Subject: UV disinfection robot for hospital rooms

We run cleaning services for hospitals. Staff now wheel UV lamps from room to room, and bedsides end up in shadow. We want a mobile robot that drives itself through mapped rooms and disinfects all round with 254 nm light. We expect to take 400 a year.

It must give at least 15 W/m² at 1 m and work for 2 hours on a charge. The electrics are 24 V, drawing 1,800 W with the lamps lit. If a person appears, the light must be out within 0.5 s.

Our doors and bathrooms limit it to 720 mm wide and 1,950 mm high, and it must turn round within a 1.2 m circle. Our tail lifts limit it to 160 kg. It should do 1.2 m/s in corridors, climb 5% ramps, roll over 15 mm door sills at walking pace (1 m/s), and stay upright on a 10 degree tilt. When it is switched off, porters will pull it by the tail with up to 200 N. It is wiped down daily with disinfectant, in rooms up to 35 °C.

Our docks have two spring contacts, one above the other, 50 mm apart and centred 126 mm above the floor. They press with up to 40 N each and carry 40 A. The tablet that guards the door measures 126 x 216 x 11 mm and must ride on the robot.

One technician must be able to change a single lamp without removing the others, and any battery without touching the lamps.

We can pay €28,000 each, and €60,000 in all for tooling. We assume you work as other robot builders do: your own assembly hall, machine shop and printers, with suppliers for castings, mouldings, extrusions, sheet work, formed plastics, rubber, glass and electronics.

# The design

**How much light, and how much battery**

The light sets everything else. A low-pressure amalgam lamp turns roughly a third of its power into 254 nm light. Eight lamps of 180 W give 1,440 W, so about 475 W of UV-C. Spread over a 1 m sphere (12.6 m²), that averages 38 W/m². If glass, mirror and neighbouring lamps take half, 19 remains. Four lamps would leave about 9, short of the 15 asked. Lamps 1.5 m long would stand above 2.1 m on this base, over the height limit. So I take eight lamps of 1,030 mm, upright on a 266 mm circle, 45 degrees apart.

Their ballasts draw 1,580 W, which leaves 220 W of the 1,800 W for inverter loss and controls. Controls, fans and lights take 106 W and the four contactor coils up to 29 W, so the inverter must be at least 95% efficient, which its maker has to confirm. Two hours need 3.6 kWh. In lead-acid, at about 35 Wh/kg, that alone weighs over 100 kg and breaks the 160 kg limit. Four lithium packs of 24 V and 40 Ah hold 3.84 kWh in 30 kg. Flat packs stand at 21 V, where 1,800 W is 86 A, or 21 A a pack against its 40 A fuse.

**Turning in a bathroom, gripping over a sill**

I budget 147 kg, or 1,442 N. Two driven wheels steer by their speed difference. With the axle near one end, at the caster line 305 mm from the middle, the far end would sweep a circle of about 1.6 m. With the axle in the middle, the furthest corner lies 535 mm out, so the robot turns within 1.07 m. That needs casters at both ends. I place four, 610 mm apart along and 424 mm across, as far out as the rear pair can swivel inside the skirt.

Six wheels on a rigid frame won't all touch the floor. When the front casters stand on a sill, fixed drive wheels would hang in the air. So each drive sits on a swing arm, pivoted 180 mm ahead of its axle. The wheel can drop 14 mm and rise 20 mm, enough even for a 20 mm sill, which asks 11.3 and 20. A spring of 4 mm wire with ten active coils gives 2.6 N/mm. Squeezed 60 mm, it pushes with 156 N at 265 mm from the pivot, which is 230 N at the wheel. The weight of arm and motor brings the tyre load to about 295 N. It gains less than 6 N per mm, so at full drop over 210 N remains.

Accelerating at 1 m/s² up a 5% ramp takes 147 + 72 = 219 N, or 6.8 Nm at each 125 mm wheel. The gear motors give 12 Nm rated and 35 Nm peak. At 230 rpm the robot does 1.5 m/s. Each motor's 0.5 Nm brake acts through the 15:1 gearbox: 7.5 Nm a wheel, 240 N in all, which stops the robot from full speed in about 0.69 m on the level, or 1 m down a 5% ramp, given a grip of 0.41.

Half the robot, 721 N, may stand on one wheel, 31.5 mm outside the outer bearing. That is 22.7 Nm, or 29 MPa in the 20 mm axle. The two 6004 bearings are 19 mm apart, so the outer one carries 1.9 kN, well within its static rating of 5 kN. The same load, 39.5 mm outside the arm's middle, puts about 1.1 kN on each bronze pivot bush, or 3.8 MPa.

The arms are milled from aluminium plate. Castings would need two tools, since the arms are mirror images, and every seat would still have to be bored. Axles, bosses and hubs are turned, and the tyres are moulded onto their hubs.

**Packs low, tower light**

The gear motors are 155 mm long and end 8 mm from the centreline, so they fill a tunnel across the base. That leaves a bay at each end. One pack lies in each bay, and two more lie on the top plate behind the tower.

The chassis is a welded tub of 3 mm steel sheet, laser cut and bent, with 6 mm shelves for casters and springs. One floor pan drawing serves both ends, and one shelf, turned over, serves both sides. Above it stands a steel pedestal, then an aluminium mast of 100 x 4 mm tube. The robot tips at a steady side push of about 265 N at 1.5 m, or less, as the casters stand. That bends the mast's foot with 223 Nm, or 8 MPa.

**Keeping eight lamps cool and clean**

Bare lamps would be wiped daily and broken often. Each stands in a quartz sleeve, on a turned PTFE collar. The sleeves need air, so two filtered fans blow into the sealed pedestal. From there the air rises through ducts in the milled lamp plate, up every sleeve, and out under the cap. I estimate 2.2 L/s a sleeve. With about 100 W of heat that warms the air by 40 K, to be tested. In a 35 °C room it would leave at 75 °C or more, since ballasts and inverter warm it first, but the thermal switch under the cap trips at 70. How far the mast's cooler air helps has to be worked out; stronger fans may be needed. Behind the lamps, a polished aluminium column throws their inward light back out.

**Shells within the tooling budget**

An injection mould for a hood this size would take the whole €60,000. At 400 a year I vacuum form hood, rear cover, skirt, front cover and cap from ASA sheet and trim them. The main walls get 3 to 5 degrees of draft, and generous radii. Small shaped pieces, such as camera bezels, are printed and need no tool. The deck seal and the lamp rings are die cut. The tablet lies in a 15 mm deep recess in the hood.

**Seeing people, and cutting the light**

Two safety scanners hang at opposite corners and look through a gap between skirt and upper shells. The beam runs at 204 mm, 15 mm clear of the skirt's ledge below and of the light strips above. Four infrared sensors under the cap see over beds. All report to a safety controller, which opens two contactors in series ahead of the inverter. A stop through the main computer would depend on its software.

Lamp leads rise inside the mast, so none stands in the light or gets wiped. Motor leads leave the arms near the middle and flex with them. The charging pads sit in an acetal block at the dock's height, 1 mm proud of the front cover. A diode keeps them dead away from the dock.

**Building and servicing it**

The chassis is welded and coated. Then come base electronics, drives, casters and skid frame, skirt, top plate with scanners, pedestal and upper electrics, the low rear pack and the upper packs. Mast and reflector follow. The hood is lowered over the bare mast, the rear cover slides on from behind, and the glass goes in from above. The front pack enters through the nose.

In service, the front pack leaves by the nose. The other three come out with the rear cover off, the low one through a hatch once the upper two are away. With the cap off, each lamp draws straight up.

**Check against the brief**

- Irradiance, 15 W/m²: to be tested; estimate 19.
- Two hours at 1,800 W and 24 V: to be tested. New packs give 2.1 h on paper, and a loss of just over 6% uses up the margin. Ageing costs more than that, so larger packs are needed.
- Light out in 0.5 s: to be tested; I allow the safety circuit 0.3 s.
- Width 720, height 1,950, turning circle 1,200 mm: met, with 716 over the skid frame, 1,741 and 1,070.
- Mass 160 kg: not shown. I budget 147, and the ballast below makes that 159. Larger packs would pass the limit unless weight is saved elsewhere; every part has to be weighed.
- Speed 1.2 m/s: met, 1.5. Ramp 5%: torque met, 6.8 Nm of 12 while accelerating; that asks a grip of about 0.37, to be tested on wet floors.
- Sill 15 mm at walking pace: to be tested. Lifting both drive wheels takes about 10 J, and the robot carries 74 J at 1 m/s. From rest against the sill, the tyres would need a grip of 0.86, so it has to back off and roll at it.
- Tilt 10 degrees: to be tested. With the casters turned inward they stand 174 mm out, and I estimate the centre of mass at 342 mm, which gives 27 degrees.
- Pull of 200 N: the cover's brackets reach 58 MPa, and their steel yields at 235; the formed shell is to be tested. A key switch lifts the brakes, but not with flat packs; for that the motors still need a hand release.
- Dock: position met, contacts 50 mm apart and centred 126 mm up; their push of 80 N stays under the brakes' 240; heating at 40 A to be tested. Tablet: met.
- Lamp and pack changes: met. Drawing a lamp straight up needs 2.72 m of headroom.
- Disinfectant and 35 °C: to be tested; by the estimate above, the thermal switch may put the lamps out in a 35 °C room.
- Price and tooling: not costed; suppliers must quote before release. Formed shells, printed bezels and shared sheet parts serve them.

The tall tower remains the weak spot: on its casters alone, a shove of about 167 N at 1.5 m would tip it sideways, or 257 N lengthways, where casters turned inward stand 267 mm out, and a sudden one needs less. Wider casters would need a wider skirt. So a skid frame, cut in one piece from 15 mm aluminium plate, hangs from four blocks welded under the tub, 22 mm above the floor and so clear of a 15 mm sill. It reaches 358 mm out on each side and 400 mm at either end, past the casters. Shoved sideways, the robot leans 7 to 12 degrees before it lands on the frame. It then holds about 265 N at 1.5 m with the casters turned inward, but only about 230 N with them turned outward. That counts the frame's bending, and the sprung drive wheel, which helps to tip it. Lengthways it holds about 290 N. A corner that takes the whole weight alone sees 219 MPa, or 237 with the ballast below, and the alloy yields at 240. A hard landing could bend it, so the frame needs a stronger alloy. The frame's edges stand up to 70 mm outside the skirt along the sides, and its front corners about 115 mm, at toe height, so the scanners' stop fields have to be set round the frame. Before release, the robot has to be tested from every direction with 250 N at 1.5 m, the usual push for floor-standing equipment. With the casters turned outward it would fail, so about 12 kg of steel must first be added low in the tub. That gives about 255 N, at 159 kg in all, too near 250 for an estimate: if the weighed parts give less, weight must move from the tower to the tub. The model still lacks this ballast.

design.py (build123d, millimetres) builds the pieces and their assembly, and ends with product, the parts list, where each made piece names the folder of its shop programs. Its other words: bodies: what moves as one, the first standing still; joins: how the copies of a body hold; joints: a tree, each at 0 in the pose drawn; stops: copies that meet at the end of a range; couples: gears, screws, belts and cables; rolls: how it runs on the floor; springs: their two ends; cables: drawn only; order: each copy with the way it comes from, and how far; show: about six seconds of the product at work; along: threaded on before the wire is fixed; yearly: how many are made in a year; spec: the ratings, loads, sizes and flows of such a product; drives: what moves each axis. Part 1 of 4:

FILE: design.py
"""UV-C disinfection robot: a tower of eight lamps on a differential-drive base. The nose points to -x, the left side to -y."""
import functools
import math

from build123d import *


# ---- Shells
WALL, DRAFT, RIM_Z, SEAM_GAP, GLUE, WALL_SCATTER = 3, 5, 222, 3, 0.15, 0.05
NOSE_X, NOSE_R, CHEEK_R, HOOD_Y, HOOD_BACK_X = -456, 460, 190, 285, 34
HOOD_TOP = [(-470, 504), (-100, 610), (340, 640)]
HOOD_BEVEL, BEVEL_R = (32, 26), 14
DECK_Z, DECK_R, DECK_SLOPE, DECK_OPENING = 644, 166, 28, 309
POD_Z, POD_EDGE_R, BLEND_R = 348, 14, 8
NOSE_POD = [(NOSE_X + 1, -302, 45), (-20, -281, 45), (-20, 15, 45), (NOSE_X + 1, 15, 25)]
SEAM_FOOT, SEAM_KNEE, SEAM_BROW, KNEE_R, BROW_R = (-47, RIM_Z), (-148, 488), (190, 565), 28, 200
SEAM_LEAN, COVER_HEEL, COVER_KNEE_X = (SEAM_KNEE[0] - SEAM_FOOT[0]) / (SEAM_KNEE[1] - SEAM_FOOT[1]), (-133, 464), -137
TAIL_X, COVER_Y, COVER_R, COVER_EDGE_R, COVER_LIP = 436, 287, 50, 10, 58
TAIL_POD = [(40, -150, 30), (TAIL_X - 2, -190, 30), (TAIL_X + 18, COVER_Y + 19, 48), (40, COVER_Y - 5, 30)]
SEAM_SEAL, SEAM_SEAL_X, SEAM_SQUEEZE = (6, 10), -110, 2.5  # the rear cover squeezes it by a quarter of its height
RECESS_X, RECESS_Y, RECESS_DEPTH, NOTCH_X, NOTCH_Y = (-348, -208), 118, 15, (-272, -228), -152
STOP_X, BUTTON_X, BUTTON_Y, PANEL_HOLE = -376, -314, 148, 22.5  # IEC 60947-5-1 mounting hole, 22.3 +0.4
NOSE_SLOT, NOSE_EYE_Z, DECK_SLOT, DECK_EYE_Z = (142, 52), 282, (128, 28), 615
SKIRT_Z, SKIRT_X, SKIRT_DRAFT, SKIRT_TIP_X = 60, 459, 3, -325
SKIRT_PLAN = [(-430, -277, 220), (SKIRT_X, -328, 70), (SKIRT_X, 328, 70), (-430, 277, 220)]
LEDGE_Z, LEDGE, FLANGE_Z = 189, (55, 3), 224
UPSTAND_PLAN = [(-355, -215, 150), (374, -215, 110), (374, 215, 110), (-355, 215, 150)]
ARCH_X, ARCH_Z, ARCH_R = -212, 164, 30
WELL = [(348, 127), (275, 183)]  # the opening that the chassis rises through
SONAR_Y, SONAR_Z, SONAR_SLOT = (-222, 165), 150, (34, 18)
TAIL_FITTINGS = {"switch": [(-20, 152)], "lamp": [(75, 158)], "sounder": [(120, 163), (120, 131)]}
TAIL_HOLES, SCANNER_HOLE = {"switch": 16.5, "lamp": 8.5, "sounder": 16.5}, 102
FRONT_X, FRONT_R, FRONT_Y, FRONT_WAIST, FRONT_BACK_X = -446, 480, 182, (172, 128), -380
PAD_FLOOR_X, PAD_Z, PAD_PITCH, PAD_SIZE, PAD_SCREW_Y = -428, 126, 50, (28, 20), 28
PAD_BAY_Y, PAD_BAY_SPREAD, PAD_BAY_FLANK = 40, 8, 16  # the V round the charging pads: half its floor at the rim, and two angles
VENTS, VENT_W = [((71, 162), (64, 135)), ((58, 114), (52, 91))], 9  # the middles of each slot's ends, on the right side
FRONT_LEDGE_FALL, UPSTAND_TOP, UPSTAND_SCREW = 3, 218, (166, 210)  # the front cover draws off under the nose light
CAP_Z, CAP_D, CAP_DRAFT, CAP_BEVEL = 1662, 328, 3, (20, 20)
CAP_TOP = [(-180, 1709), (0, 1733), (180, 1742)]
COVER_SCREW_Y, COVER_SCREW_Z = 196, 368

# ---- Chassis
SHEET, BEND_R = 3, 3
FLOOR_Z, BAY_X, BAY_Y, TUNNEL_X = 50, 345, 92, 42
SHELF_Z, SHELF_T, SHELF_Y = 155, 6, 250
TOP_Z, TOP_T, TOP_X, TOP_Y = 346, 6, (-385, 412), 255
LOAD_Z, SHELF_TOP, WALL_Y = TOP_Z + TOP_T, SHELF_Z + SHELF_T, BAY_Y + SHEET
RAIL_Y, RAIL_EDGE, TOP_SCREW_X, PEDESTAL_BOLT_X = 111, 124, (-310, -190, 190, 310), (-75, 0, 75)
GUSSET_X, WINDOW_X, WINDOW_Z, WINDOW, MOTOR_SLOT = 262, 180, 290, (120, 80), 150
CASTER_X, CASTER_Y, CASTER_TRAIL, CASTER_TURN = 305, 212, 38, -50  # as far out as the rear pair can swivel inside the skirt
SKID_X, SKID_Y, SKID_RAIL, SKID_BAR, SKID_Z, SKID_T = 400, 358, 36, (105, 195), 22, 15  # its bars pass between wheels and casters, under the drooping arms
SKID_BLOCK_X, SKID_BLOCK, SKID_COUNTERBORE = 130, (30, 25), (14, 9)
SCANNER_X, SCANNER_Y, SCANNER_Z, SCANNER_BACK = 385, (233, 220), 232, 55  # front, rear: the rear cover slides past the rear one
SCANNER_WINDOW = (14, 42)  # under the housing: the beam runs at 204, 15 over the skirt's ledge and 15 under the light band
SCANNER_SCREWS, BRACKET_T, BRACKET_SCREWS = [(y, z) for y in (-36.5, 36.5) for z in (16, 72)], 5, [(-81, -28), (-81, 28)]
SCANNER_SLOT, JACK_PITCH, JACK_L = 9.5, 18, 8
PILLAR_X, PILLAR_Y, PILLAR_H = (-215, 10, 235), 197, 60
BOX_X, BOX_Y, BOX_PITCH, BOX_SCREW_Y = 125, 126, 200, 10
NOSE_BRACKET_X, NOSE_BRACKET_Y, NOSE_BRACKET_Z, NOSE_BAR_T = -409, 50, (76, 180), 6
BLOCK_SCREW_Y = 24
TRAY_Z, TRAY_STOP_H, TRAY_WINDOW, PACK_BAR_X, PACK_BAR_W, DOORWAY_PLAY = 89, 60, (190, 120), (-280, -135), 30, 2  # the front pack slides in over the pivot shaft
BUMPER, BUMPER_X, BUMPER_Y, BUMPER_Z = (20, 7), (-300, -135), 68, 125
DOOR_Y, DOOR_POST_H, DOOR_SCREW_Y, DOOR_SCREW_Z = 115, 65, 105, (104, 140)
CORNER_SCREWS, CORNER_FOOT = [(-333, 148), (-333, 174)], 10.8
CORNER_AT, CORNER_TURN, CORNER_BUTTON = (-372, 222), 143, (14, 203)
PORT_X, PORT_Z = (368, 344, 400), 212  # the socket, then its two screws
LIGHT_T, LIGHT_INSET, STRIP_INSET, STRIP = 2, 7, 9, (12, 5)
SIDE_LIGHT_X, TAIL_LIGHT_Y, NOSE_LIGHT_Y = (-215, 325), (-190, 170), 150
GROMMET_AT, GROMMET_D, BAY_HOLE, SHELF_HOLE = [(-175, -195), (-175, 195)], 56, 40, 18
EARTH_ON_PLATE, EARTH_ON_SHELF, EARTH_ON_HEAD = (-128, -135), (-292, 140), (100, 41)
CLINCH_HOLE = {4: 5.4, 5: 6.4, 6: 8.7}
CLEAR = {3: 3.4, 4: 4.5, 5: 5.5, 6: 6.6, 8: 9, 12: 12.5}
PITCH = {3: 0.5, 4: 0.7, 5: 0.8, 6: 1, 8: 1.25, 12: 1.75}

WHEEL_R, WHEEL_W, TRACK = 62.5, 32, 445
ARM_Y, ARM_T, ARM_TOP, ARM_SWING = 163, 40, 103, (-4.5, 6.5)  # the wheel drops 14 and rises 20; a 20 mm sill asks 11.3 and 20
PIVOT_X, PIVOT_Z, PIVOT_D, BUSH_D, BUSH_L, BUSH_FLANGE, BOSS_PCD = -180, 75, 20, 25, 15, 2, 44
EYE_R, TAIL_TOP, TAIL_HOLE = 20, 105, 25  # the tail stays clear of the shelf and of the check rod while the bump buffer gives
AXLE_D, STUB_D, STUB_L, AXLE_L, PILOT = 20, 14, 22, 63, 3
BEARING_D, BEARING_W, SLEEVE_D, SLEEVE_L, SEAL_D, SEAL_W = 42, 12, 25, 7, 35, 5  # 6004-2RS; lip seal 25 x 35 x 5
HUB_KEY, STUB_KEY = (20, 6, 3.5, 51), (18, 5, 3, -14)  # DIN 6885 A: length, width, depth in the shaft, place along the axle
HUB_D, HUB_L, HUB_PCD, HUB_KEYWAY = 100, 26.5, 62, 2.8
END_THREAD, SEAT_THREAD, GEAR_COUNTERBORE = 18, 15, (9.5, 5.5)
GEAR_PCD, GEAR_RATIO, GEAR_L, MOTOR_D, MOTOR_L, BRAKE_L, ENCODER_L = 52, 15, 53, 72, 66, 22, 14
SPRING_X, SEAT_Z, SEAT_T, SPRING_D, SPRING_WIRE, SPRING_FREE, SPRING_PLATE_PITCH = 85, 88, 3, 50, 4, 152, 80  # 295 N on each tyre, and 5.8 N more a mm; the casters keep 59% of the weight
BUFFER_D, BUFFER_L, BUFFER_STUD = 30, 30, 8
WASHER_T, LOCK_WASHER_T, SHIM_T, SHORT_PILLAR_H = 4, 2.5, 1, 25
CHECK_X, CHECK_TUBE, CHECK_L, DROOP_RING = 160, (9, 12), 90, (11.5, 32, 6)  # the check rod hangs from the shelf, through the arm's tail
ARM_MID, AXLE_Y = ARM_Y + ARM_T / 2, ARM_Y + PILOT
HUB_Y, PIVOT_END = AXLE_Y + 2 * (BEARING_W + SLEEVE_L), ARM_Y + ARM_T + BUSH_FLANGE + 0.2
SPRING_TOP = SHELF_TOP + SHORT_PILLAR_H
SPRING_L = SPRING_TOP - SEAT_Z - 2 * SEAT_T

# ---- Upper frame and electrics
BATTERY, CAGE_T, CAGE_PITCH, PAD_GAP = (240, 170, 120), 2, 270, 3.5
CAGE_PLAY, FOAM_T, FOAM_PITCH = 1, 5, 190
LOW_BATTERY_X, REAR_BATTERY, HATCH = 218, (267, 97), (245, 176)
FRONT_BATTERY_X, PACK_POCKET, PACK_PLUG, PACK_PLUG_Y = PAD_GAP + BATTERY[0] / 2 - BAY_X, (30, 48, 44), (24, 40, 20), 50
RUBBER_FOOT, RUBBER_FOOT_PITCH, STRAP, STRAP_PITCH, STRAP_SLOT = (20, 3), (190, 120), (25, 1.2), 100, (28, 4)
PEDESTAL_X, PANEL_X, BACK_X, PEDESTAL_TOP, PEDESTAL_T, PEDESTAL_TOP_X = 114, -100, 93, 635, 8, 136
BACK_SCREW_X, BACK_SCREW_Z, BACK_HOLE_Y, BACK_HOLE = 105, (390, 530), -44, (64, 30)
FAN_Z, FAN_PITCH, FAN_T, GUARD_T, FILTER_T = (421, 543), 105, 25, 2, 5  # 120 mm fan, holes on a 105 square
BALLAST_X, BALLAST_Z, BALLAST_PITCH, LEAD_HOLE_Z, LEAD_HOLE = 56, 492, 226, 600, (44, 28)
PEDESTAL_GAP, BYPASS_HOLE = 0.3, 40  # the hole under the mast meters the air that passes the lamps by
LEAD_WAYS = [(x, side * 4.5, d) for x, d in ((-15, 4), (-7.5, 6), (7.5, 4), (15, 4)) for side in (-1, 1)] + [(0, 0, 3)]  # up, across and diameter of each lead in its seal
BACK_WAYS = [(side * 12, 0, 9) for side in (-1, 1)]
CONVERTER_AT, CONVERTER_PITCH, DIODE_AT, DIODE_PITCH = (-225, 0), 142, (-310, -25), 102
INVERTER_SCREWS = [(x, y) for x in (-84, 84) for y in (-66, 66)]
FUSE_AT, FUSE_PITCH, ISOLATOR_X, RESISTOR_X, RESISTOR_PITCH = (0, -202), 166, 325, 274, 42
CONTACTOR_X, CONTACTOR_Y, CONTACTOR_PITCH, CHARGE_X, CHARGE_Y = (136, 218), 208, 62, (-232, -284), -189
IMU_AT, IMU_PITCH, SOCKET_AT = (-250, 180), 44, (-112, 200)
BOARD_AT, BOARD, BOARD_HOLES, BOARD_LIFT = (0, 196), (170, 70, 1.6), (80, 60), 8
BOARD_PLUG_X, BOARD_PLUG_Y = (-66, -52, -38, -24, -12, 12, 24, 37, 51, 66), 28
BOARD_PLUGS = [("supply", "key", "power button", "charger", "pad relay", "socket relay", "charge lamp", "fan 1", "fan 2", "hood"),
               ("computer supply", "safety supply", "safety", "left brake", "right brake", "router supply", "motor logic", "computer", "sounders", "light band")]
HOOD_BLOCK, COVER_BLOCK, BLOCK_H, HOOD_BLOCK_X, COVER_BLOCK_X, REBATE = (170, 36), (440, 36), 24, -150, 158, 16
HOOD_SCREW_AT, PIN_INSET, PIN_L, PIN_SEAT, BRACKET_FOOT_X, BRACKET_W = (70, -26), 10, 30, 14, (380, 398), 24
PLUG_H, CONTACTOR_H, TABLET, SCREEN, SCREEN_ROOM, CASE_SCREW_INSET = 10, 62, (126, 216, 11), (108, 172, 1), 1, 11
CAMERA, CAMERA_EARS, NOSE_BEZEL_X, DECK_BEZEL_X = (90, 24, 25), 110, -413, -141
EAR_T, CAMERA_BRACKET_SCREWS = 2, [(-126, -75), (-126, 75)]

# ---- Tower
LAMPS, LAMP_R, LAMP_D, LAMP_L = 8, 133, 19, 1030  # amalgam lamp 19 x 1030 over its pins, base G10.2q
BASE_D, LAMP_FOOT_L, LAMP_BASE_L, LAMP_PIN_L = 23, 26, 52, 8  # its ceramic ends
PLATE_D, PLATE_T, FOOT_Z, HEAD_Z = 306, 6, 650, 1675
SLEEVE, GLASS_L, RING_Z = (35, 32), 1035, 870  # lamps and sleeves stand on their feet, and their upper ends are free to grow
COLLAR_TAIL, COLLAR_FLANGE, COLLAR_H, COLLAR_SEAT, COLLAR_BORE, ORING_Z = 26, (38, 3), 41, 15, 20, 6.5
AIR_SLOT, AIR_SLOT_Z, COLLAR_PIT, DUCT, AIR_HOLE = 14, 9.5, 12, (34, 9), 28  # the cooling air's way into each sleeve
NOTCH_D, NOTCH_MOUTH, DECK_SEAL = 40, 36, (304.5, 320, 4)
MAST_D, MAST_WALL, FLANGE_T, MAST_BOLT_R, CABLE_HOLE = 100, 4, 10, 70, 64
MIRROR_AF, MIRROR_T, MIRROR_SCREW_FACES = 180, 0.8, (45, 180)
LAMP_PINS, LEAD_R = (6.4, 7.9), 15
SOCKET_D, CAP_SCREW_R, CAP_SCREW_ANGLES = 24, 146, (22.5, 112.5, 247.5, 337.5)
PRESENCE_R, PRESENCE_ANGLE, PRESENCE_HOLE, THERMAL_AT = 120, 67.5, 16.5, (112, 202.5)  # four presence sensors and a thermal switch, inside the cap's rim

UP = (Align.CENTER, Align.CENTER, Align.MIN)
DOWN = (Align.CENTER, Align.CENTER, Align.MAX)
SIDES = (-1, 1)  # left, right


def slope(angle):
    return math.tan(math.radians(angle))


def polar(r, angle):
    return r * math.cos(math.radians(angle)), r * math.sin(math.radians(angle))


def facing(at, normal, x_dir=None):
    return Plane(origin=at, z_dir=normal, x_dir=x_dir).location


def mirrored(points):
    """An outline from its quarter, symmetric in both axes."""
    half = [*points, *[(-x, y, *r) for x, y, *r in points[::-1]]]
    return [*half, *[(x, -y, *r) for x, y, *r in half[::-1]]]


def outline(corners, inset=0):
    """A face through corners (x, y) or (x, y, radius)."""
    with BuildSketch() as sketch:
        Polygon(*[c[:2] for c in corners], align=None)
        for x, y, *radius in corners:
            if radius:
                fillet(sketch.vertices().sort_by_distance((x, y, 0))[0], radius[0])
        if inset:
            offset(amount=-inset)
    face = sketch.face()
    return face if face.normal_at().Z > 0 else -face


def strip(points, thickness, radius):
    """The section of a bent sheet, from the corners of its middle line."""
    corners = [Vector(p) for p in points]
    ways = [(b - a).normalized() for a, b in zip(corners, corners[1:])]
    sides = []
    for side in (1, -1):
        row = []
        for corner, before, after in zip(corners, [ways[0], *ways], [*ways, ways[-1]]):
            mitre = Vector(-before.Y - after.Y, before.X + after.X) / (1 + before.dot(after))
            turn = before.cross(after).Z * side
            at = corner + mitre * (side * thickness / 2)
            row.append((at.X, at.Y, radius + thickness * (turn < 0)) if abs(turn) > 1e-6 else (at.X, at.Y))
        sides.append(row)
    return outline(sides[0] + sides[1][::-1])


def turned(profile):
    """A solid of revolution about z, from corners (r, z) or (r, z, radius)."""
    return Solid.revolve(Plane.XZ * outline(profile), 360, Axis.Z)


def drafted(plan, z0, z1, skin, draft=DRAFT, base=RIM_Z):
    """A drafted wall that passes through plan(0) at the height base, taken skin under its outside."""
    inset = skin / math.cos(math.radians(draft)) + (z0 - base) * slope(draft)
    return Solid.extrude_taper(Pos(0, 0, z0) * plan(inset), (0, 0, z1 - z0), draft)


def across(face):
    """A side profile, drawn right through the robot."""
    return Solid.extrude(Plane.XZ.offset(-400) * face, (0, -800, 0))


def under(z):
    return Solid.make_box(2000, 2000, 200, Plane((-1000, -1000, z - 200)))


def crown(points, skin):
    """All that lies under a top which is an arc in side view."""
    arc = Edge.make_three_point_arc(*points)
    return across(Face(Wire.make_circle(arc.radius - skin, Plane(arc.arc_center, x_dir=(0, -1, 0), z_dir=(0, 0, 1)))))


def bevelled(body, bevel, radius, skin):
    """A shell's top edge, chamfered and blended."""
    base = body.bounding_box().min.Z + 1
    top = max(body.faces(), key=lambda f: f.center().Z)
    body = body.chamfer(bevel[0] - 0.55 * skin, bevel[1] - 0.4 * skin, top.edges(), top)
    walls = [f for f in body.faces() if f.bounding_box().min.Z < base]
    top = max((f for f in body.faces() if f not in walls), key=lambda f: f.area)
    return body.fillet(radius - skin, [*top.edges(), *(e for f in walls for e in f.edges() if e.bounding_box().min.Z > base)])


def on_hood(x, y, lift=0):
    """A place on the hood's slope, z along its normal."""
    arc = Edge.make_three_point_arc(*HOOD_TOP)
    run = x - arc.arc_center.X
    rise = math.sqrt(arc.radius**2 - run**2)
    return facing((x, y, arc.arc_center.Y + rise), (run, 0, rise), (rise, 0, -run)) * Pos(0, 0, lift)


def on_skirt(y, z):
    """A place on the skirt's tail, z outward and x upward."""
    lean = slope(SKIRT_DRAFT)
    return facing((SKIRT_X - (z - SKIRT_Z) * lean, y, z), (1, 0, lean), (-lean, 0, 1))


def on_tail(y, z):
    """A place on the rear cover's tail, z outward and x upward."""
    lean = slope(DRAFT)
    return facing((TAIL_X - (z - RIM_Z) * lean, y, z), (1, 0, lean), (-lean, 0, 1))


def inner_wall(reach, z):
    """How far out a shell's inner face lies at a height, from the reach of its rim."""
    return reach - WALL / math.cos(math.radians(DRAFT)) - (z - RIM_Z) * slope(DRAFT)


def on_nose(x, y, z):
    """A place that looks forward, x to the right side."""
    return facing((x, y, z), (-1, 0, 0), (0, 1, 0))


RECESS_FLOOR = on_hood(sum(RECESS_X) / 2, 0, -RECESS_DEPTH)
TABLET_SEAT = RECESS_FLOOR * Pos(-9.7, 0)  # down against the recess's front wall
DOCK = RECESS_FLOOR * Pos(31, NOTCH_Y + 19)
PANEL = [on_hood(STOP_X, 0), *[on_hood(BUTTON_X, side * BUTTON_Y) for side in SIDES]]
PILLARS = [(x, side * PILLAR_Y) for side in SIDES for x in PILLAR_X]
PADS = [PAD_Z + side * PAD_PITCH / 2 for side in SIDES]
SCANNERS = [Pos(side * SCANNER_X, side * y, SCANNER_Z) * Rot(0, 0, 135 - side * 90) for side, y in zip(SIDES, SCANNER_Y)]
COVER_SCREWS = [on_tail(side * COVER_SCREW_Y, COVER_SCREW_Z) for side in SIDES]


# ======== Shells: each form gives the outside at skin = 0 and the forming tool's face at skin = WALL


def hood_plan(inset):
    cheek_y = HOOD_Y - CHEEK_R
    run = math.sqrt((NOSE_R - CHEEK_R) ** 2 - cheek_y**2)
    share = (NOSE_R - inset) / (NOSE_R - CHEEK_R)
    cheek_x, joint_x, joint_y, y = NOSE_X + NOSE_R - run, NOSE_X + NOSE_R - run * share, cheek_y * share, HOOD_Y - inset
    with BuildSketch() as plan:
        with BuildLine():
            ThreePointArc((joint_x, joint_y), (NOSE_X + inset, 0), (joint_x, -joint_y))
            RadiusArc((joint_x, -joint_y), (cheek_x, -y), inset - CHEEK_R)
            Line((cheek_x, -y), (HOOD_BACK_X, -y))
            ThreePointArc((HOOD_BACK_X, -y), (HOOD_BACK_X + y, 0), (HOOD_BACK_X, y))
            Line((HOOD_BACK_X, y), (cheek_x, y))
            RadiusArc((cheek_x, y), (joint_x, joint_y), inset - CHEEK_R)
        make_face()
    return plan.face()


def pod(plan, skin):
    """The bulge over a scanner."""
    body = drafted(functools.partial(outline, plan), RIM_Z - 20, POD_Z - skin, skin)
    return body.fillet(POD_EDGE_R - skin, body.edges().group_by(Axis.Z)[-1])


def blended(body, boss, radius):
    """A shell's form with a bulge on it, which runs in with a radius."""
    with BuildPart() as form:
        add([body, boss])
        fillet([e for e in new_edges(body, boss, combined=form.part) if e.bounding_box().max.Z > RIM_Z], radius)
    return form.part


def tablet_recess(skin):
    (front, back), (notch_front, notch_back) = RECESS_X, NOTCH_X
    plan = [(front, RECESS_Y, 16), (front, -RECESS_Y, 16), (notch_front, -RECESS_Y, 14), (notch_front, NOTCH_Y, 12), (notch_back, NOTCH_Y, 12), (notch_back, -RECESS_Y, 9), (back, -RECESS_Y, 10), (back, RECESS_Y, 16)]
    floor = Plane(RECESS_FLOOR).offset(-skin)
    pit = drafted(functools.partial(outline, plan), 510, 610, -skin, -2, 560).split(floor, Keep.TOP).solid()
    return pit.fillet(5 + skin, min(pit.faces(), key=lambda f: f.normal_at().Z).edges())


@functools.cache
def hood_form(skin):
    body = bevelled((drafted(hood_plan, RIM_Z - 20, 700, skin) & crown(HOOD_TOP, skin)).solid(), HOOD_BEVEL, BEVEL_R, skin)
    rim = DECK_R - skin * slope(45 - DECK_SLOPE / 2)
    deck = turned([(0, DECK_Z - 70 - skin), (rim + 70 * slope(DECK_SLOPE), DECK_Z - 70 - skin), (rim, DECK_Z - skin, 10 - skin), (0, DECK_Z - skin)])
    with BuildPart() as form:
        add(blended(blended(body, pod(NOSE_POD, skin), BLEND_R + skin), deck, BLEND_R + skin))
        add(tablet_recess(skin), mode=Mode.SUBTRACT)
        slope_face = max((f for f in form.faces() if f.inner_wires() and f.bounding_box().min.X < RECESS_X[0]), key=lambda f: f.area)
        fillet(slope_face.inner_wires().sort_by(Axis.X)[0].edges(), 7 - skin)
    return form.part


def seam(inset):
    """The rear cover's outline from the side; the hood's edge runs round it."""
    return outline([(SEAM_FOOT[0] - 60 * SEAM_LEAN, RIM_Z - 60), (600, RIM_Z - 60), (600, SEAM_BROW[1]), (*SEAM_BROW, BROW_R), (*SEAM_KNEE, KNEE_R)], inset)


def make_hood():
    with BuildPart() as hood:
        add(hood_form(0))
        add(hood_form(WALL), mode=Mode.SUBTRACT)
        add([under(RIM_Z), across(seam(-SEAM_GAP))], mode=Mode.SUBTRACT)
        with Locations((0, 0, DECK_Z)):
            Hole(DECK_OPENING / 2, 5)
        with Locations(*PANEL):
            Hole(PANEL_HOLE / 2, 10)
        with Locations(DOCK):
            Hole(CLEAR[12] / 2, 10)
        for x, z, slot, depth in ((NOSE_X - 5, NOSE_EYE_Z, NOSE_SLOT, 30), (-195, DECK_EYE_Z, DECK_SLOT, 50)):
            with BuildSketch(Plane(on_nose(x, 0, z))):
                SlotOverall(*slot)
            extrude(amount=-depth, mode=Mode.SUBTRACT)
    return hood.part


def make_seam_seal():  # stuck inside the hood's edge; the rear cover slides in under it, and what runs down the hood stays outside
    (width, high), wall = SEAM_SEAL, functools.partial(drafted, hood_plan, POD_Z, DECK_Z)
    with BuildPart() as seal:
        add(wall(WALL))
        add([wall(WALL + width), across(seam(SEAM_SQUEEZE))], mode=Mode.SUBTRACT)
        add(across(seam(SEAM_SQUEEZE - high)), mode=Mode.INTERSECT)
        with Locations((SEAM_SEAL_X, 0, COVER_HEEL[1])):
            Box(TAIL_X - SEAM_SEAL_X, 2 * HOOD_Y, DECK_Z, align=(Align.MIN, Align.CENTER, Align.MIN), mode=Mode.INTERSECT)
    return seal.part


COVER_PLAN = [(-260, -COVER_Y, COVER_R), (TAIL_X, -COVER_Y, COVER_R), (TAIL_X, COVER_Y, COVER_R), (-260, COVER_Y, COVER_R)]


@functools.cache
def cover_form(skin):
    rise = (SEAM_BROW[1] - SEAM_KNEE[1]) / (SEAM_BROW[0] - SEAM_KNEE[0])
    knee_z = SEAM_KNEE[1] + rise * (COVER_KNEE_X - SEAM_KNEE[0])
    side = outline([(COVER_KNEE_X - (knee_z - 100) * slope(DRAFT), 100), (600, 100), (600, SEAM_BROW[1]), (*SEAM_BROW, BROW_R), (COVER_KNEE_X, knee_z, KNEE_R)], skin)
    with BuildPart() as form:
        add(drafted(functools.partial(outline, COVER_PLAN), RIM_Z - 20, 600, skin))
        add(across(side), mode=Mode.INTERSECT)
        walls = [f for f in form.faces() if f.bounding_box().min.Z < RIM_Z and f.bounding_box().max.X > 0]
        fillet([e for f in walls for e in f.edges() if e.bounding_box().max.Z > POD_Z and (e.bounding_box().min.Z > POD_Z or e.center().X < 0)], COVER_EDGE_R - skin)
    return blended(form.part, pod(TAIL_POD, skin), BLEND_R + skin)


def cover_opening():
    """Under the hood."""
    radius = HOOD_Y - COVER_LIP
    with BuildSketch() as opening:
        with Locations((HOOD_BACK_X - 200, 0)):
            SlotCenterToCenter(400, 2 * radius)
    return opening.face()


def cover_waste():
    """What the trim takes off the front of the formed cover."""
    (heel_x, heel_z), foot_x = COVER_HEEL, SEAM_FOOT[0]
    return outline([(-300, RIM_Z - 20), (foot_x - 20 * SEAM_LEAN, RIM_Z - 20), (heel_x, RIM_Z + (heel_x - foot_x) / SEAM_LEAN), (heel_x, heel_z), (-300, heel_z)])


def make_rear_cover():
    with BuildPart() as cover:
        add(cover_form(0))
        add([cover_form(WALL), under(RIM_Z), across(cover_waste())], mode=Mode.SUBTRACT)
        extrude(Pos(0, 0, POD_Z) * cover_opening(), amount=300, mode=Mode.SUBTRACT)
        with Locations(*COVER_SCREWS):
            Hole(CLEAR[6] / 2, 2 * WALL)
    return cover.part


@functools.cache
def skirt_form(skin):
    fall = LEDGE[1] / LEDGE[0]
    with BuildPart() as form:
        add(drafted(functools.partial(outline, SKIRT_PLAN), SKIRT_Z - 20, LEDGE_Z - skin, skin, SKIRT_DRAFT, SKIRT_Z))
        top = form.faces().sort_by(Axis.Z)[-1]
        chamfer(top.edges(), LEDGE[0] - 0.9 * skin, LEDGE[1] - 0.9 * skin * fall, reference=top)
        fillet(form.edges().filter_by(lambda e: e.bounding_box().size.Z < 0.01).group_by(Axis.Z)[1], 8 - skin)
        add(drafted(functools.partial(outline, UPSTAND_PLAN), LEDGE_Z - 10, FLANGE_Z - skin, skin, DRAFT, LEDGE_Z))
        fillet(form.edges().group_by(Axis.Z)[-1], 9 - skin)
        ledge = form.faces().filter_by(Plane.XY).sort_by(Axis.Z)[-2]
        fillet(ledge.inner_wires()[0].edges(), 3 + skin)
    return form.part


def well():
    return outline(mirrored([(*corner, 12) for corner in WELL]))


def wheel_arch():
    return outline([(-500, 0), (ARCH_X, 0), (ARCH_X, ARCH_Z, ARCH_R), (-500, ARCH_Z)])


def make_skirt():
    with BuildPart() as skirt:
        add(skirt_form(0))
        add([skirt_form(WALL), under(SKIRT_Z), across(wheel_arch())], mode=Mode.SUBTRACT)
        split(bisect_by=Plane.YZ.offset(SKIRT_TIP_X), keep=Keep.TOP)
        extrude(Pos(0, 0, SHELF_Z) * well(), amount=100, mode=Mode.SUBTRACT)
        with Locations((SCANNER_X, SCANNER_Y[1], FLANGE_Z)):
            Hole(SCANNER_HOLE / 2, 50)
        with Locations(*[(x, y, FLANGE_Z) for x, y in PILLARS]):
            Hole(CLEAR[5] / 2, 5)
        with BuildSketch(*[Plane(facing((SKIRT_X, y, SONAR_Z), (1, 0, 0), (0, 0, 1))) for y in SONAR_Y]):
            SlotOverall(*SONAR_SLOT)
        extrude(amount=-15, mode=Mode.SUBTRACT)
        for kind, hole in TAIL_HOLES.items():
            with Locations(*[on_skirt(*at) for at in TAIL_FITTINGS[kind]]):
                Hole(hole / 2, 8)
    return skirt.part


def pad_bay(skin):
    """The V-shaped hollow that the dock's contacts enter."""
    with BuildPart() as bay:
        for depth in (0, 30):
            grown = depth / slope(PAD_BAY_FLANK) + skin * slope(PAD_BAY_FLANK / 2)
            half = [(PAD_BAY_Y + grown + (z - SKIRT_Z) * slope(PAD_BAY_SPREAD), z) for z in (0, 240)]
            with BuildSketch(Plane.YZ.offset(PAD_FLOOR_X + skin - depth)):
                add(outline([*half, *[(-y, z) for y, z in half[::-1]]]))
        loft(ruled=True)
    return bay.part


@functools.cache
def front_form(skin):
    """The front cover lies face up in the former; its form runs on past the trimmed ends and foot."""
    radius, back, foot = FRONT_R - skin, FRONT_BACK_X + skin, SKIRT_Z - 30
    ledge = Plane((FRONT_BACK_X, 0, LEDGE_Z), z_dir=(-slope(FRONT_LEDGE_FALL), 0, 1)).offset(-skin)
    with BuildPart() as form:
        with Locations((FRONT_X + FRONT_R, 0, foot)):
            Cylinder(radius, 200, align=UP)
        split(bisect_by=Plane.YZ.offset(back + 5), keep=Keep.BOTTOM)
        add(pad_bay(skin), mode=Mode.SUBTRACT)
        upright = lambda edge: edge.bounding_box().size.Z > 150
        fillet(form.edges().filter_by(upright).sort_by(Axis.X)[:2], 24 - skin)
        fillet(form.edges().filter_by(upright).sort_by_distance((PAD_FLOOR_X + skin, 0, PAD_Z))[:2], 16 + skin)
        split(bisect_by=ledge, keep=Keep.BOTTOM)
        fillet(form.faces().sort_by(Axis.Z)[-1].edges().filter_by(lambda e: e.center().X < back), 8 - skin)
        with Locations((back, 0, foot)):
            Box(20, 540, 220, align=(Align.MIN, Align.CENTER, Align.MIN))
    return form.part


def vents():
    """Seen from ahead: y across, z up."""
    ends = [[Vector(side * y, z) for y, z in slot] for side in SIDES for slot in VENTS]
    return [SlotCenterPoint((a + b) / 2, b, VENT_W).face() for a, b in ends]


def front_outline():
    """Seen from ahead: y across, z up."""
    waist_y, waist_z = FRONT_WAIST
    half = [(waist_y, SKIRT_Z), (waist_y, waist_z - 8, 12), (FRONT_Y, waist_z + 4), (FRONT_Y, UPSTAND_TOP)]
    return outline([*half, *[(-y, z, *r) for y, z, *r in half[::-1]]])


def make_front_cover():
    slots = [Plane.YZ.offset(FRONT_X) * vent for vent in vents()]
    with BuildPart() as cover:
        add(front_form(0))
        add(front_form(WALL), mode=Mode.SUBTRACT)
        extrude(Plane.YZ.offset(FRONT_BACK_X + WALL) * front_outline(), amount=-100, mode=Mode.INTERSECT)
        with BuildSketch(*[Plane(on_nose(FRONT_X, 0, z)) for z in PADS]):
            RectangleRounded(PAD_SIZE[0] + 1, PAD_SIZE[1] + 1, 3.5)
            with Locations(*[(side * PAD_SCREW_Y, 0) for side in SIDES]):
                Circle(CLEAR[3] / 2)
        extrude(amount=-25, mode=Mode.SUBTRACT)
        extrude(slots, amount=25, dir=(1, 0, 0), mode=Mode.SUBTRACT)
        with Locations(*[on_nose(FRONT_BACK_X, side * UPSTAND_SCREW[0], UPSTAND_SCREW[1]) for side in SIDES]):
            Hole(CLEAR[4] / 2, 5)
    return cover.part


@functools.cache
def cap_form(skin):
    wall = drafted(lambda inset: Face(Wire.make_circle(CAP_D / 2 - inset)), CAP_Z - 20, CAP_Z + 100, skin, CAP_DRAFT, CAP_Z)
    return bevelled((wall & crown(CAP_TOP, skin)).solid(), CAP_BEVEL, 12, skin)


def make_cap():
    with BuildPart() as cap:
        add(cap_form(0))
        add([cap_form(WALL), under(CAP_Z)], mode=Mode.SUBTRACT)
    return cap.part


# ======== Fittings of the shells


def blind_thread(d, length):
    """A tapped hole down from z = 0, with the tap drill's run-out and point."""
    core, deep = round(d - PITCH[d] + 0.01, 1) / 2, length + 2 * PITCH[d]
    return turned([(0, 0), (d / 2, 0), (d / 2, -length), (core, -length), (core, -deep), (0, -deep - core * slope(31))])


def bezel(back_x, z, front, back, scoop, scoop_x, room):
    """A camera's housing, behind its slot: the front follows the hood, and a scoop leads in to the lens."""
    rear = Plane(on_nose(back_x, 0, z))
    with BuildPart() as housing:
        for reach, size in ((0, back), (18, front), (back_x - scoop_x, front)):
            with BuildSketch(rear.offset(reach)):
                SlotOverall(*size)
        loft(ruled=True)
        add(room, mode=Mode.INTERSECT)
        with BuildSketch(rear):
            SlotOverall(CAMERA[0] + 0.8, CAMERA[1] + 0.8)
        extrude(amount=60, mode=Mode.SUBTRACT)
        for reach, size in ((CAMERA[2] - 2, (CAMERA[0] + 2, CAMERA[1] + 1)), (back_x - scoop_x, scoop)):
            with BuildSketch(rear.offset(reach)):
                SlotOverall(*size)
        loft(mode=Mode.SUBTRACT)
        with Locations(*[rear.location * Pos(side * CAMERA_EARS / 2, 0) for side in SIDES]):
            Hole(2, 7.5)
    return housing.part


def make_nose_bezel():
    return bezel(NOSE_BEZEL_X, NOSE_EYE_Z, (162, 68), (130, 40), (150, 56), NOSE_X + 3, Pos(GLUE, 0) * hood_form(WALL))


def make_deck_bezel():
    blunt_lips = turned([(0, 580), (187, 580), (187, 625), (169, 625), (169, DECK_Z), (0, DECK_Z)])
    return bezel(DECK_BEZEL_X, DECK_EYE_Z, (146, 40), (128, 34), (150, 30), -190, Pos(1, 0) * (hood_form(WALL) & blunt_lips))


def block_section(width):
    """Of a strip that is bonded to a shell's drafted wall, and lies on the top plate."""
    return [(0, 0), (-BLOCK_H * slope(DRAFT), BLOCK_H), (-width, BLOCK_H), (-width, 0)]


def runner_section(width):
    """The same, with a lip that hangs down beside the top plate's edge."""
    return [(TOP_T * slope(DRAFT), -TOP_T), *block_section(width)[1:], (-REBATE, 0), (-REBATE, -TOP_T)]


def block_ends(length, inset):
    return [facing((end * length / 2, -inset, BLOCK_H / 2), (end, 0, 0)) for end in SIDES]


def drilled(d, depth):
    return turned([(0, 0), (d / 2, 0), (d / 2, -depth), (0, -depth - d / 2 * slope(31))])


HOOD_BLOCK_ENDS, HOOD_BLOCK_HOLES = block_ends(HOOD_BLOCK[0], PIN_INSET), [Pos(end * HOOD_SCREW_AT[0], HOOD_SCREW_AT[1], BLOCK_H) for end in SIDES]
COVER_BLOCK_ENDS = block_ends(COVER_BLOCK[0], PIN_INSET + COVER_Y - HOOD_Y)
PIN_SOCKET, PIN_FUNNEL, PIN_HOLE, SETTING_HOLE = (6.5, 18), 12, (6.1, PIN_SEAT), 7


def make_hood_block():  # drilled at both ends, to serve either side; the rear cover's pin enters its end
    with BuildPart() as block:
        extrude(Plane.YZ * outline(block_section(HOOD_BLOCK[1])), amount=HOOD_BLOCK[0] / 2, both=True)
        with Locations(*HOOD_BLOCK_HOLES):
            Hole(SETTING_HOLE / 2, BLOCK_H)
        with Locations(*HOOD_BLOCK_ENDS):
            add(drilled(*PIN_SOCKET), mode=Mode.SUBTRACT)
            CounterSinkHole(PIN_SOCKET[0] / 2, PIN_FUNNEL / 2, PIN_SOCKET[1], 90)
    return block.part


def make_cover_block():  # a runner on each side of the rear cover: it slides along the top plate's edge, and steers its pin into the hood block
    with BuildPart() as block:
        extrude(Plane.YZ * outline(runner_section(COVER_BLOCK[1])), amount=COVER_BLOCK[0] / 2, both=True)
        with Locations(*COVER_BLOCK_ENDS):
            add(drilled(*PIN_HOLE), mode=Mode.SUBTRACT)
    return block.part


def make_cap_block():  # bonded inside the cap
    foot = CAP_D / 2 - WALL / math.cos(math.radians(CAP_DRAFT)) - (HEAD_Z + PLATE_T - CAP_Z) * slope(CAP_DRAFT)
    with BuildPart() as block:
        Cone(foot, foot - 14 * slope(CAP_DRAFT), 14, align=UP)
        with Locations((CAP_SCREW_R + 10, 0, 0)):
            Box(36, 26, 14, align=UP, mode=Mode.INTERSECT)
        with Locations((CAP_SCREW_R, 0, 0)):
            Hole(2.5, 11)
    return block.part


CORNER = Pos(*CORNER_AT) * Rot(0, 0, CORNER_TURN)
CORNER_BUTTONS = [CORNER * facing((0, side * CORNER_BUTTON[0], CORNER_BUTTON[1]), (1, 0, 0)) for side in SIDES]
PORT = facing((PORT_X[0], -281, PORT_Z), (0, -1, 0))
PORT_SCREWS = [(x, -256) for x in PORT_X[1:]]


def make_front_corner():
    """Bumper and button panel on the front right corner."""
    with BuildPart() as corner:
        extrude(CORNER * Pos(0, 0, 137) * outline([(-14, -32), (14, -32, 13), (14, 32, 13), (-14, 32)]), amount=46)
        fillet(corner.faces().sort_by(Axis.Z)[0].edges().sort_by_distance((-CASTER_X, CASTER_Y, 137))[1:], 6)
        extrude(CORNER * Pos(0, 0, 183) * outline([(-14, -32), (0, -32, 4), (0, 32, 4), (-14, 32), (-14, 28), (-4, 28), (-4, -28), (-14, -28)]), amount=RIM_Z - 183)
        extrude(Pos(0, 0, SHELF_TOP) * outline([(-381, 196), (-345, 138, 6), (-322, 138, 6), (-322, 184, 6), (-348, 238)]), amount=CORNER_FOOT)
        with Locations(*CORNER_BUTTONS):
            Hole(8.25, 5)
        with Locations(*[(x, y, SHELF_TOP) for x, y in CORNER_SCREWS]):
            Hole(CLEAR[5] / 2, CORNER_FOOT)
    return corner.part


def make_rear_corner():
    """Holds the charging socket in the gap at the rear left corner."""
    top, x, y = FLANGE_Z, PORT_X[0], PORT.position.Y
    with BuildPart() as corner:
        extrude(Pos(0, 0, top - 24) * outline([(335, -236, 4), (335, y, 4), (425, y, 38), (425, -236, 4), (x + 15, -236), (x + 15, y + 4, 2), (x - 15, y + 4, 2), (x - 15, -236)]), amount=24)
        with Locations(PORT):
            Hole(8.25, 5)
        with Locations(*[(x, y, top) for x, y in PORT_SCREWS]):
            Hole(2.5, 11)
    return corner.part


# ======== Chassis: a welded tub with a bay at each end and the motors in a tunnel between

BOSS_SCREWS = [polar(BOSS_PCD / 2, a) for a in (90, 210, 330)]
BOX_SCREWS = [(side * BOX_X + end * BOX_PITCH / 2, BOX_Y + BOX_SCREW_Y) for side in SIDES for end in SIDES]
BUFFER_AT, CHECK_AT = (0, ARM_MID), (CHECK_X, ARM_MID)
SPRING_PLATE_SCREWS = [(SPRING_X + side * SPRING_PLATE_PITCH / 2, ARM_MID) for side in SIDES]
STRAP_X = [LOW_BATTERY_X + end * STRAP_PITCH / 2 for end in SIDES]


def make_side_wall():
    middle, top = BAY_Y + SHEET / 2, TOP_Z - SHEET / 2
    with BuildPart() as wall:
        extrude(Plane.YZ * strip([(middle, FLOOR_Z), (middle, top), (RAIL_EDGE, top)], SHEET, BEND_R), amount=BAY_X, both=True)
        with BuildSketch(Plane.XZ.offset(-WALL_Y)):
            with Locations((0, FLOOR_Z)):
                SlotOverall(MOTOR_SLOT, 2 * TUNNEL_X, rotation=90)
            with Locations((0, WINDOW_Z)):
                Circle(BAY_HOLE / 2)
                with GridLocations(2 * WINDOW_X, 0, 2, 1):
                    SlotOverall(*WINDOW)
            with Locations(*[(side * PIVOT_X, PIVOT_Z) for side in SIDES]):
                Circle(14.3)
                with Locations(*BOSS_SCREWS):
                    Circle(CLINCH_HOLE[5] / 2)
        extrude(amount=SHEET, mode=Mode.SUBTRACT)
        with Locations(*[(x, RAIL_Y, TOP_Z) for x in (*TOP_SCREW_X, *PEDESTAL_BOLT_X)]):
            Hole(CLINCH_HOLE[6] / 2, SHEET)
    return wall.part


def make_floor_pan():
    """One pan serves both ends; the front pack passes through the doorway in its end wall."""
    inner, outer, floor = TUNNEL_X + SHEET / 2, BAY_X - SHEET / 2, FLOOR_Z + SHEET / 2
    with BuildPart() as pan:
        extrude(Plane.XZ * strip([(inner, SHELF_Z), (inner, floor), (outer, floor), (outer, TOP_Z - 2 * SHEET)], SHEET, BEND_R), amount=BAY_Y, both=True)
        with BuildSketch(Plane.YZ.offset(BAY_X)):
            with Locations((0, WINDOW_Z)):
                SlotOverall(*WINDOW)
            with Locations((0, TRAY_Z + BATTERY[2] / 2)):
                RectangleRounded(BATTERY[1] + 2 * DOORWAY_PLAY, BATTERY[2] + 2 * DOORWAY_PLAY, 2)
        extrude(amount=-SHEET, mode=Mode.SUBTRACT)
        with BuildSketch(Plane.XY.offset(FLOOR_Z)):
            with Locations(*[(x, side * (BATTERY[1] + STRAP_SLOT[1]) / 2) for x in STRAP_X for side in SIDES]):
                RectangleRounded(*STRAP_SLOT, 1)
        extrude(amount=SHEET, mode=Mode.SUBTRACT)
    return pan.part


def make_bulkhead():
    """The two wall the motor tunnel off from the bays, and stiffen the tub under the tower."""
    with BuildPart() as bulkhead:
        Box(2 * BAY_Y, TOP_Z - SHELF_Z - 1, SHEET, align=(Align.CENTER, Align.MIN, Align.MIN))
    return bulkhead.part


def make_shelf():
    """Drawn for the right side; turned over, it serves the left."""
    half = [(BAY_X, WALL_Y), (BAY_X, CASTER_Y, 20), (322, SHELF_Y, 20)]
    with BuildPart() as shelf:
        with BuildSketch(Plane.XY.offset(-SHELF_T / 2)):
            add(outline([*half, *[(-x, y, *r) for x, y, *r in half[::-1]]]))
            for d, places in ((CLEAR[12], [(side * CASTER_X, CASTER_Y) for side in SIDES]), (SPRING_D + 10, [(SPRING_X, ARM_MID)]), (BUFFER_STUD, [BUFFER_AT]), (CLEAR[8], [CHECK_AT]),
                              (5, [(x, PILLAR_Y) for x in PILLAR_X] + SPRING_PLATE_SCREWS + BOX_SCREWS + CORNER_SCREWS + [EARTH_ON_SHELF])):
                with Locations(*places):
                    Circle(d / 2, mode=Mode.SUBTRACT)
        extrude(amount=SHELF_T)
    return shelf.part


def make_gusset():
    with BuildPart() as gusset:
        extrude(outline([(8, 0), (140, 0), (140, 12, 5), (84, 32, 20), (20, 170, 5), (0, 170), (0, 8)]), amount=SHEET)
    return gusset.part


SKID_SCREWS = [(i * SKID_BLOCK_X, j * (WALL_Y - SKID_BLOCK[1] / 2)) for j in SIDES for i in SIDES]


def make_skid_block():
    """Welded under floor pan and side wall; the skid frame is screwed to it."""
    with BuildPart() as block:
        with BuildSketch():
            Rectangle(*SKID_BLOCK)
            Circle(4, mode=Mode.SUBTRACT)
        extrude(amount=FLOOR_Z - SKID_Z - SKID_T)
    return block.part


def make_skid_frame():
    """Catches the robot when it is shoved: a rail along each side, past the casters, on two bars. Drawn with its underside up."""
    inner = SKID_Y - SKID_RAIL
    with BuildPart() as frame:
        with BuildSketch():
            add(outline(mirrored([(SKID_BAR[1], inner, 20), (SKID_X, inner, 4), (SKID_X, SKID_Y, 28)])))
            RectangleRounded(2 * SKID_BAR[0], 2 * inner, 20, mode=Mode.SUBTRACT)
        extrude(amount=-SKID_T)
        with Locations(*SKID_SCREWS):
            CounterBoreHole(CLEAR[8] / 2, SKID_COUNTERBORE[0] / 2, SKID_COUNTERBORE[1], SKID_T)
    return frame.part


TRAY_STOP_X, PACK_BAR_Z = FRONT_BATTERY_X + BATTERY[0] / 2 + BUMPER[1], TRAY_Z + BATTERY[2] + BUMPER[1]
DOOR_SCREWS = [on_nose(-BAY_X - SHEET, side * DOOR_SCREW_Y, z) for side in SIDES for z in DOOR_SCREW_Z]


def make_pack_tray():
    """Carries the front pack; its bent-up end is the pack's stop."""
    deck, stop = TRAY_Z - SHEET / 2, TRAY_STOP_X + SHEET / 2
    with BuildPart() as tray:
        extrude(Plane.XZ * strip([(SHEET - BAY_X, deck), (stop, deck), (stop, TRAY_Z + TRAY_STOP_H)], SHEET, BEND_R), amount=BAY_Y, both=True)
        with BuildSketch(Plane.XY.offset(TRAY_Z)):
            with Locations((FRONT_BATTERY_X, 0)):
                RectangleRounded(*TRAY_WINDOW, 20)
        extrude(amount=-SHEET, mode=Mode.SUBTRACT)
    return tray.part


def make_pack_bar():
    """Two of them tie the walls together, and keep the front pack down by their rubber bumpers."""
    with BuildPart() as bar:
        Box(PACK_BAR_W, 2 * BAY_Y, SHEET, align=UP)
    return bar.part


def make_door_post():
    """Welded in the corner of wall and shelf; the nose bracket is screwed to it."""
    with BuildPart() as post:
        with BuildSketch(Plane.XY.offset(-SHELF_T / 2)):
            add(outline([(WALL_Y, SHELF_Z), (WALL_Y, SHELF_Z - DOOR_POST_H), (DOOR_Y, SHELF_Z - DOOR_POST_H, 6), (DOOR_Y, SHELF_Z)]))
            with Locations(*[(DOOR_SCREW_Y, z) for z in DOOR_SCREW_Z]):
                Circle(2.5, mode=Mode.SUBTRACT)
        extrude(amount=SHELF_T)
    return post.part

def make_nose_bracket():
    """Carries the charging pads, and is the front bay's door: with four screws out, it swings aside on its leads."""
    web, leg, flange, (low, high) = NOSE_BRACKET_X + SHEET / 2, NOSE_BRACKET_Y - SHEET / 2, -BAY_X - SHEET / 2, NOSE_BRACKET_Z
    with BuildPart() as bracket:
        extrude(Pos(0, 0, low) * strip([(flange, -DOOR_Y), (flange, -leg), (web, -leg), (web, leg), (flange, leg), (flange, DOOR_Y)], SHEET, BEND_R), amount=high - low)
        with Locations(*DOOR_SCREWS):
            Hole(CLEAR[5] / 2, SHEET)
        with Locations(*[on_nose(NOSE_BRACKET_X, 0, z) for z in PADS]):
            Hole(16, SHEET)
        with Locations(*[on_nose(NOSE_BRACKET_X, side * BLOCK_SCREW_Y, PAD_Z) for side in SIDES]):
            Hole(CLINCH_HOLE[4] / 2, SHEET)
    return bracket.part


def make_nose_bar():
    tongue, (screw_y, screw_z) = NOSE_BRACKET_Y - SHEET, UPSTAND_SCREW
    half = [(tongue, 150), (tongue, 190, 4), (screw_y + 10, 202, 4), (screw_y + 10, UPSTAND_TOP, 4)]
    with BuildPart() as bar:
        with BuildSketch():
            add(outline([*half, *[(-y, z, *r) for y, z, *r in half[::-1]]]))
            with Locations(*[(side * screw_y, screw_z) for side in SIDES]):
                Circle(2, mode=Mode.SUBTRACT)
        extrude(amount=NOSE_BAR_T)
    return bar.part


PAD_BLOCK_T, PAD_T, PAD_SEAT, PAD_THREAD, LUG_T = NOSE_BRACKET_X - PAD_FLOOR_X - WALL, 10, 6, 10, 1
SHANK_D, SHANK_L = 8, PAD_BLOCK_T - PAD_SEAT + 0.2
PAD_POCKET, BLOCK_COUNTERBORE = (PAD_SIZE[0] + 0.2, PAD_SIZE[1] + 0.2, 3.1), (8, 5)


def make_pad_block():  # insulates the charging pads
    with BuildPart() as block:
        with BuildSketch():
            RectangleRounded(74, 86, 8)
        extrude(amount=-PAD_BLOCK_T)
        with BuildSketch():
            with GridLocations(0, PAD_PITCH, 1, 2):
                RectangleRounded(*PAD_POCKET)
        extrude(amount=-PAD_SEAT, mode=Mode.SUBTRACT)
        with GridLocations(0, PAD_PITCH, 1, 2):
            Hole(SHANK_D / 2 + 0.1, PAD_BLOCK_T)
        with GridLocations(2 * PAD_SCREW_Y, PAD_PITCH, 2, 2):
            Hole(1.5, PAD_BLOCK_T)
        with GridLocations(2 * BLOCK_SCREW_Y, 0, 2, 1):
            CounterBoreHole(CLEAR[4] / 2, BLOCK_COUNTERBORE[0] / 2, BLOCK_COUNTERBORE[1], PAD_BLOCK_T)
    return block.part


def make_charging_pad():
    """Its shank passes through the block, so that the cable's terminal is screwed metal to metal."""
    with BuildPart() as pad:
        with BuildSketch():
            RectangleRounded(*PAD_SIZE, 3)
        extrude(amount=-PAD_T)
        Cylinder(SHANK_D / 2, SHANK_L, align=UP)
        with Locations((0, 0, SHANK_L)):
            add(blind_thread(5, PAD_THREAD), mode=Mode.SUBTRACT)
    return pad.part


def light_shelf_holes():
    return [*[(SIDE_LIGHT_X[0] + 15, side * 250) for side in SIDES], (400, TAIL_LIGHT_Y[0] + 65), (-415, 60), (PORT_X[0], -218)]


def make_light_shelf():  # carries the light band and closes the gap from above
    tail, side = TAIL_X - LIGHT_INSET, HOOD_Y - LIGHT_INSET
    with BuildPart() as shelf:
        with BuildSketch():
            add([hood_plan(LIGHT_INSET), outline([(0, -side), (tail, -side, COVER_R - 5), (tail, side, COVER_R - 5), (0, side)])])
            add(well(), mode=Mode.SUBTRACT)
            for d, places in ((SCANNER_HOLE, [(s.position.X, s.position.Y) for s in SCANNERS]), (CLEAR[5], PILLARS), (CLEAR[4], PORT_SCREWS), (SHELF_HOLE, light_shelf_holes())):
                with Locations(*places):
                    Circle(d / 2, mode=Mode.SUBTRACT)
            with Locations(*[s * Pos(50, 0, -SCANNER_Z) for s in SCANNERS]):
                Rectangle(100, SCANNER_HOLE, mode=Mode.SUBTRACT)
        extrude(amount=LIGHT_T)
    return shelf.part


JACK_SCREWS = [(BRACKET_SCREWS[0][0] + end * JACK_PITCH / 2, 0) for end in SIDES]


def make_scanner_bracket():  # the scanner hangs head down from it; the slots set its height and roll, and two jack screws its pitch
    leg, top = -SCANNER_BACK - BRACKET_T / 2, TOP_Z - SCANNER_Z
    with BuildPart() as bracket:
        extrude(Plane.XZ * strip([(leg, 4), (leg, top - BRACKET_T / 2), (JACK_SCREWS[0][0] - 5, top - BRACKET_T / 2)], BRACKET_T, 7), amount=46, both=True)
        with BuildSketch(Plane.YZ.offset(-SCANNER_BACK)):
            with Locations(*SCANNER_SCREWS):
                SlotOverall(SCANNER_SLOT, CLEAR[5], rotation=90)
        extrude(amount=-BRACKET_T, mode=Mode.SUBTRACT)
        for d, places in ((CLEAR[5], BRACKET_SCREWS), (4, JACK_SCREWS)):
            with Locations(*[(x, y, top) for x, y in places]):
                Hole(d / 2, BRACKET_T)
    return bracket.part


# ======== Upper frame

BATTERIES = [Pos(LOW_BATTERY_X, 0, FLOOR_Z + SHEET + RUBBER_FOOT[1]) * Rot(0, 0, 180), Pos(FRONT_BATTERY_X, 0, TRAY_Z) * Rot(0, 0, 180),
             *[Pos(REAR_BATTERY[0], side * REAR_BATTERY[1], LOAD_Z) * Rot(0, 0, 180) for side in SIDES]]
CAGES = BATTERIES[2:]
CAGE_FEET = [cage * Pos(end * CAGE_PITCH / 2, 0) for cage in CAGES for end in SIDES]
CONTACTORS = [*[Pos(x, side * CONTACTOR_Y, LOAD_Z) * Rot(0, 0, 90 - 90 * side) for side in SIDES for x in CONTACTOR_X],  # two for the lamps, two for the drives
              *[Pos(x, CHARGE_Y, LOAD_Z) * Rot(0, 0, 90 * side) for side, x in zip(SIDES, CHARGE_X)]]  # charging pads, charging socket
ISOLATOR, IMU = Pos(ISOLATOR_X, -CONTACTOR_Y, LOAD_Z), Pos(*IMU_AT, LOAD_Z)
CONVERTER, DIODE = (Pos(*at, LOAD_Z) * Rot(0, 0, 90) for at in (CONVERTER_AT, DIODE_AT))
SUPPLY_FEET = [place * Pos(end * pitch / 2, 0) for place, pitch in ((CONVERTER, CONVERTER_PITCH), (DIODE, DIODE_PITCH)) for end in SIDES]
RESISTORS = [Pos(RESISTOR_X, side * CONTACTOR_Y, LOAD_Z) * Rot(0, 0, 90) for side in SIDES]
CONTACTOR_FEET = [place * Pos(end * CONTACTOR_PITCH / 2, 0) for place in [*CONTACTORS, ISOLATOR] for end in SIDES]
RESISTOR_FEET = [place * Pos(end * RESISTOR_PITCH / 2, 0) for place in RESISTORS for end in SIDES]
IMU_FEET = [IMU * Pos(end * IMU_PITCH / 2, 0) for end in SIDES]
HOOD_SOCKETS = [Pos(SOCKET_AT[0], side * SOCKET_AT[1], LOAD_Z) for side in SIDES]
FUSE_FEET = [Pos(FUSE_AT[0] + end * FUSE_PITCH / 2, FUSE_AT[1], LOAD_Z) for end in SIDES]
INVERTER_FEET = [Pos(x, y, LOAD_Z) for x, y in INVERTER_SCREWS]
BRACKET_FEET = [Pos(x, side * COVER_SCREW_Y, LOAD_Z) for side in SIDES for x in BRACKET_FOOT_X]
BACK_SCREWS = [facing((BACK_SCREW_X, side * WALL_Y, z), (0, side, 0)) for side in SIDES for z in BACK_SCREW_Z]
BOARD_SCREWS = [(i * BOARD_HOLES[0], j * BOARD_HOLES[1] / 2) for i in (-1, 0, 1) for j in SIDES]
BOARD_POSTS = [Pos(BOARD_AT[0] + x, BOARD_AT[1] + y, TOP_Z) for x, y in BOARD_SCREWS]
HANGERS = [scanner * Pos(x, y, TOP_Z - SCANNER_Z) for scanner in SCANNERS for x, y in BRACKET_SCREWS]
HOOD_BLOCKS, PIN_BLOCKS = ([Pos(x, side * inner_wall(y, LOAD_Z), LOAD_Z) * Rot(0, 0, 90 - 90 * side) for side in SIDES] for x, y in ((HOOD_BLOCK_X, HOOD_Y), (COVER_BLOCK_X, COVER_Y)))
HOOD_SCREWS = [block * hole for block, hole in zip(HOOD_BLOCKS, HOOD_BLOCK_HOLES)]
TOP_SCREWS, PEDESTAL_BOLTS = ([(x, side * RAIL_Y) for side in SIDES for x in row] for row in (TOP_SCREW_X, PEDESTAL_BOLT_X))
MAST_BOLTS = [polar(MAST_BOLT_R, 22.5 + 45 * k) for k in range(8)]
HEAD_SCREWS = [polar(MAST_BOLT_R, 90 * k) for k in range(4)]
AIR_HOLES = [polar(MAST_BOLT_R, 360 / LAMPS * k) for k in range(LAMPS)]
SUNK_HEAD, POST_HOLE = 13.44, 4.2  # ISO 10642 M6; clinch standoff M3


def in_plan(places):
    return [(p.position.X, p.position.Y) for p in places]


def make_top_plate():
    """With the rear packs off, the low pack lifts out through its hatch, and the robot stays on its wheels."""
    front, back = TOP_X
    with BuildPart() as plate:
        with BuildSketch():
            add(outline([(front, -TOP_Y, 150), (back, -TOP_Y, 25), (back, TOP_Y, 25), (front, TOP_Y, 150)]))
            with Locations((LOW_BATTERY_X, 0)):
                RectangleRounded(*HATCH, 8, mode=Mode.SUBTRACT)
            for d, places in ((5, in_plan(CAGE_FEET + CONTACTOR_FEET + FUSE_FEET + SUPPLY_FEET + INVERTER_FEET + BRACKET_FEET + HANGERS + HOOD_SCREWS) + [EARTH_ON_PLATE]), (4, in_plan(IMU_FEET + RESISTOR_FEET)),
                              (POST_HOLE, in_plan(BOARD_POSTS)), (GROMMET_D, GROMMET_AT), (PANEL_HOLE, in_plan(HOOD_SOCKETS)), (CLEAR[6], PEDESTAL_BOLTS)):
                with Locations(*places):
                    Circle(d / 2, mode=Mode.SUBTRACT)
        extrude(amount=-TOP_T)
        with Locations(*TOP_SCREWS):
            CounterSinkHole(CLEAR[6] / 2, SUNK_HEAD / 2, TOP_T, 90)
    return plate.part
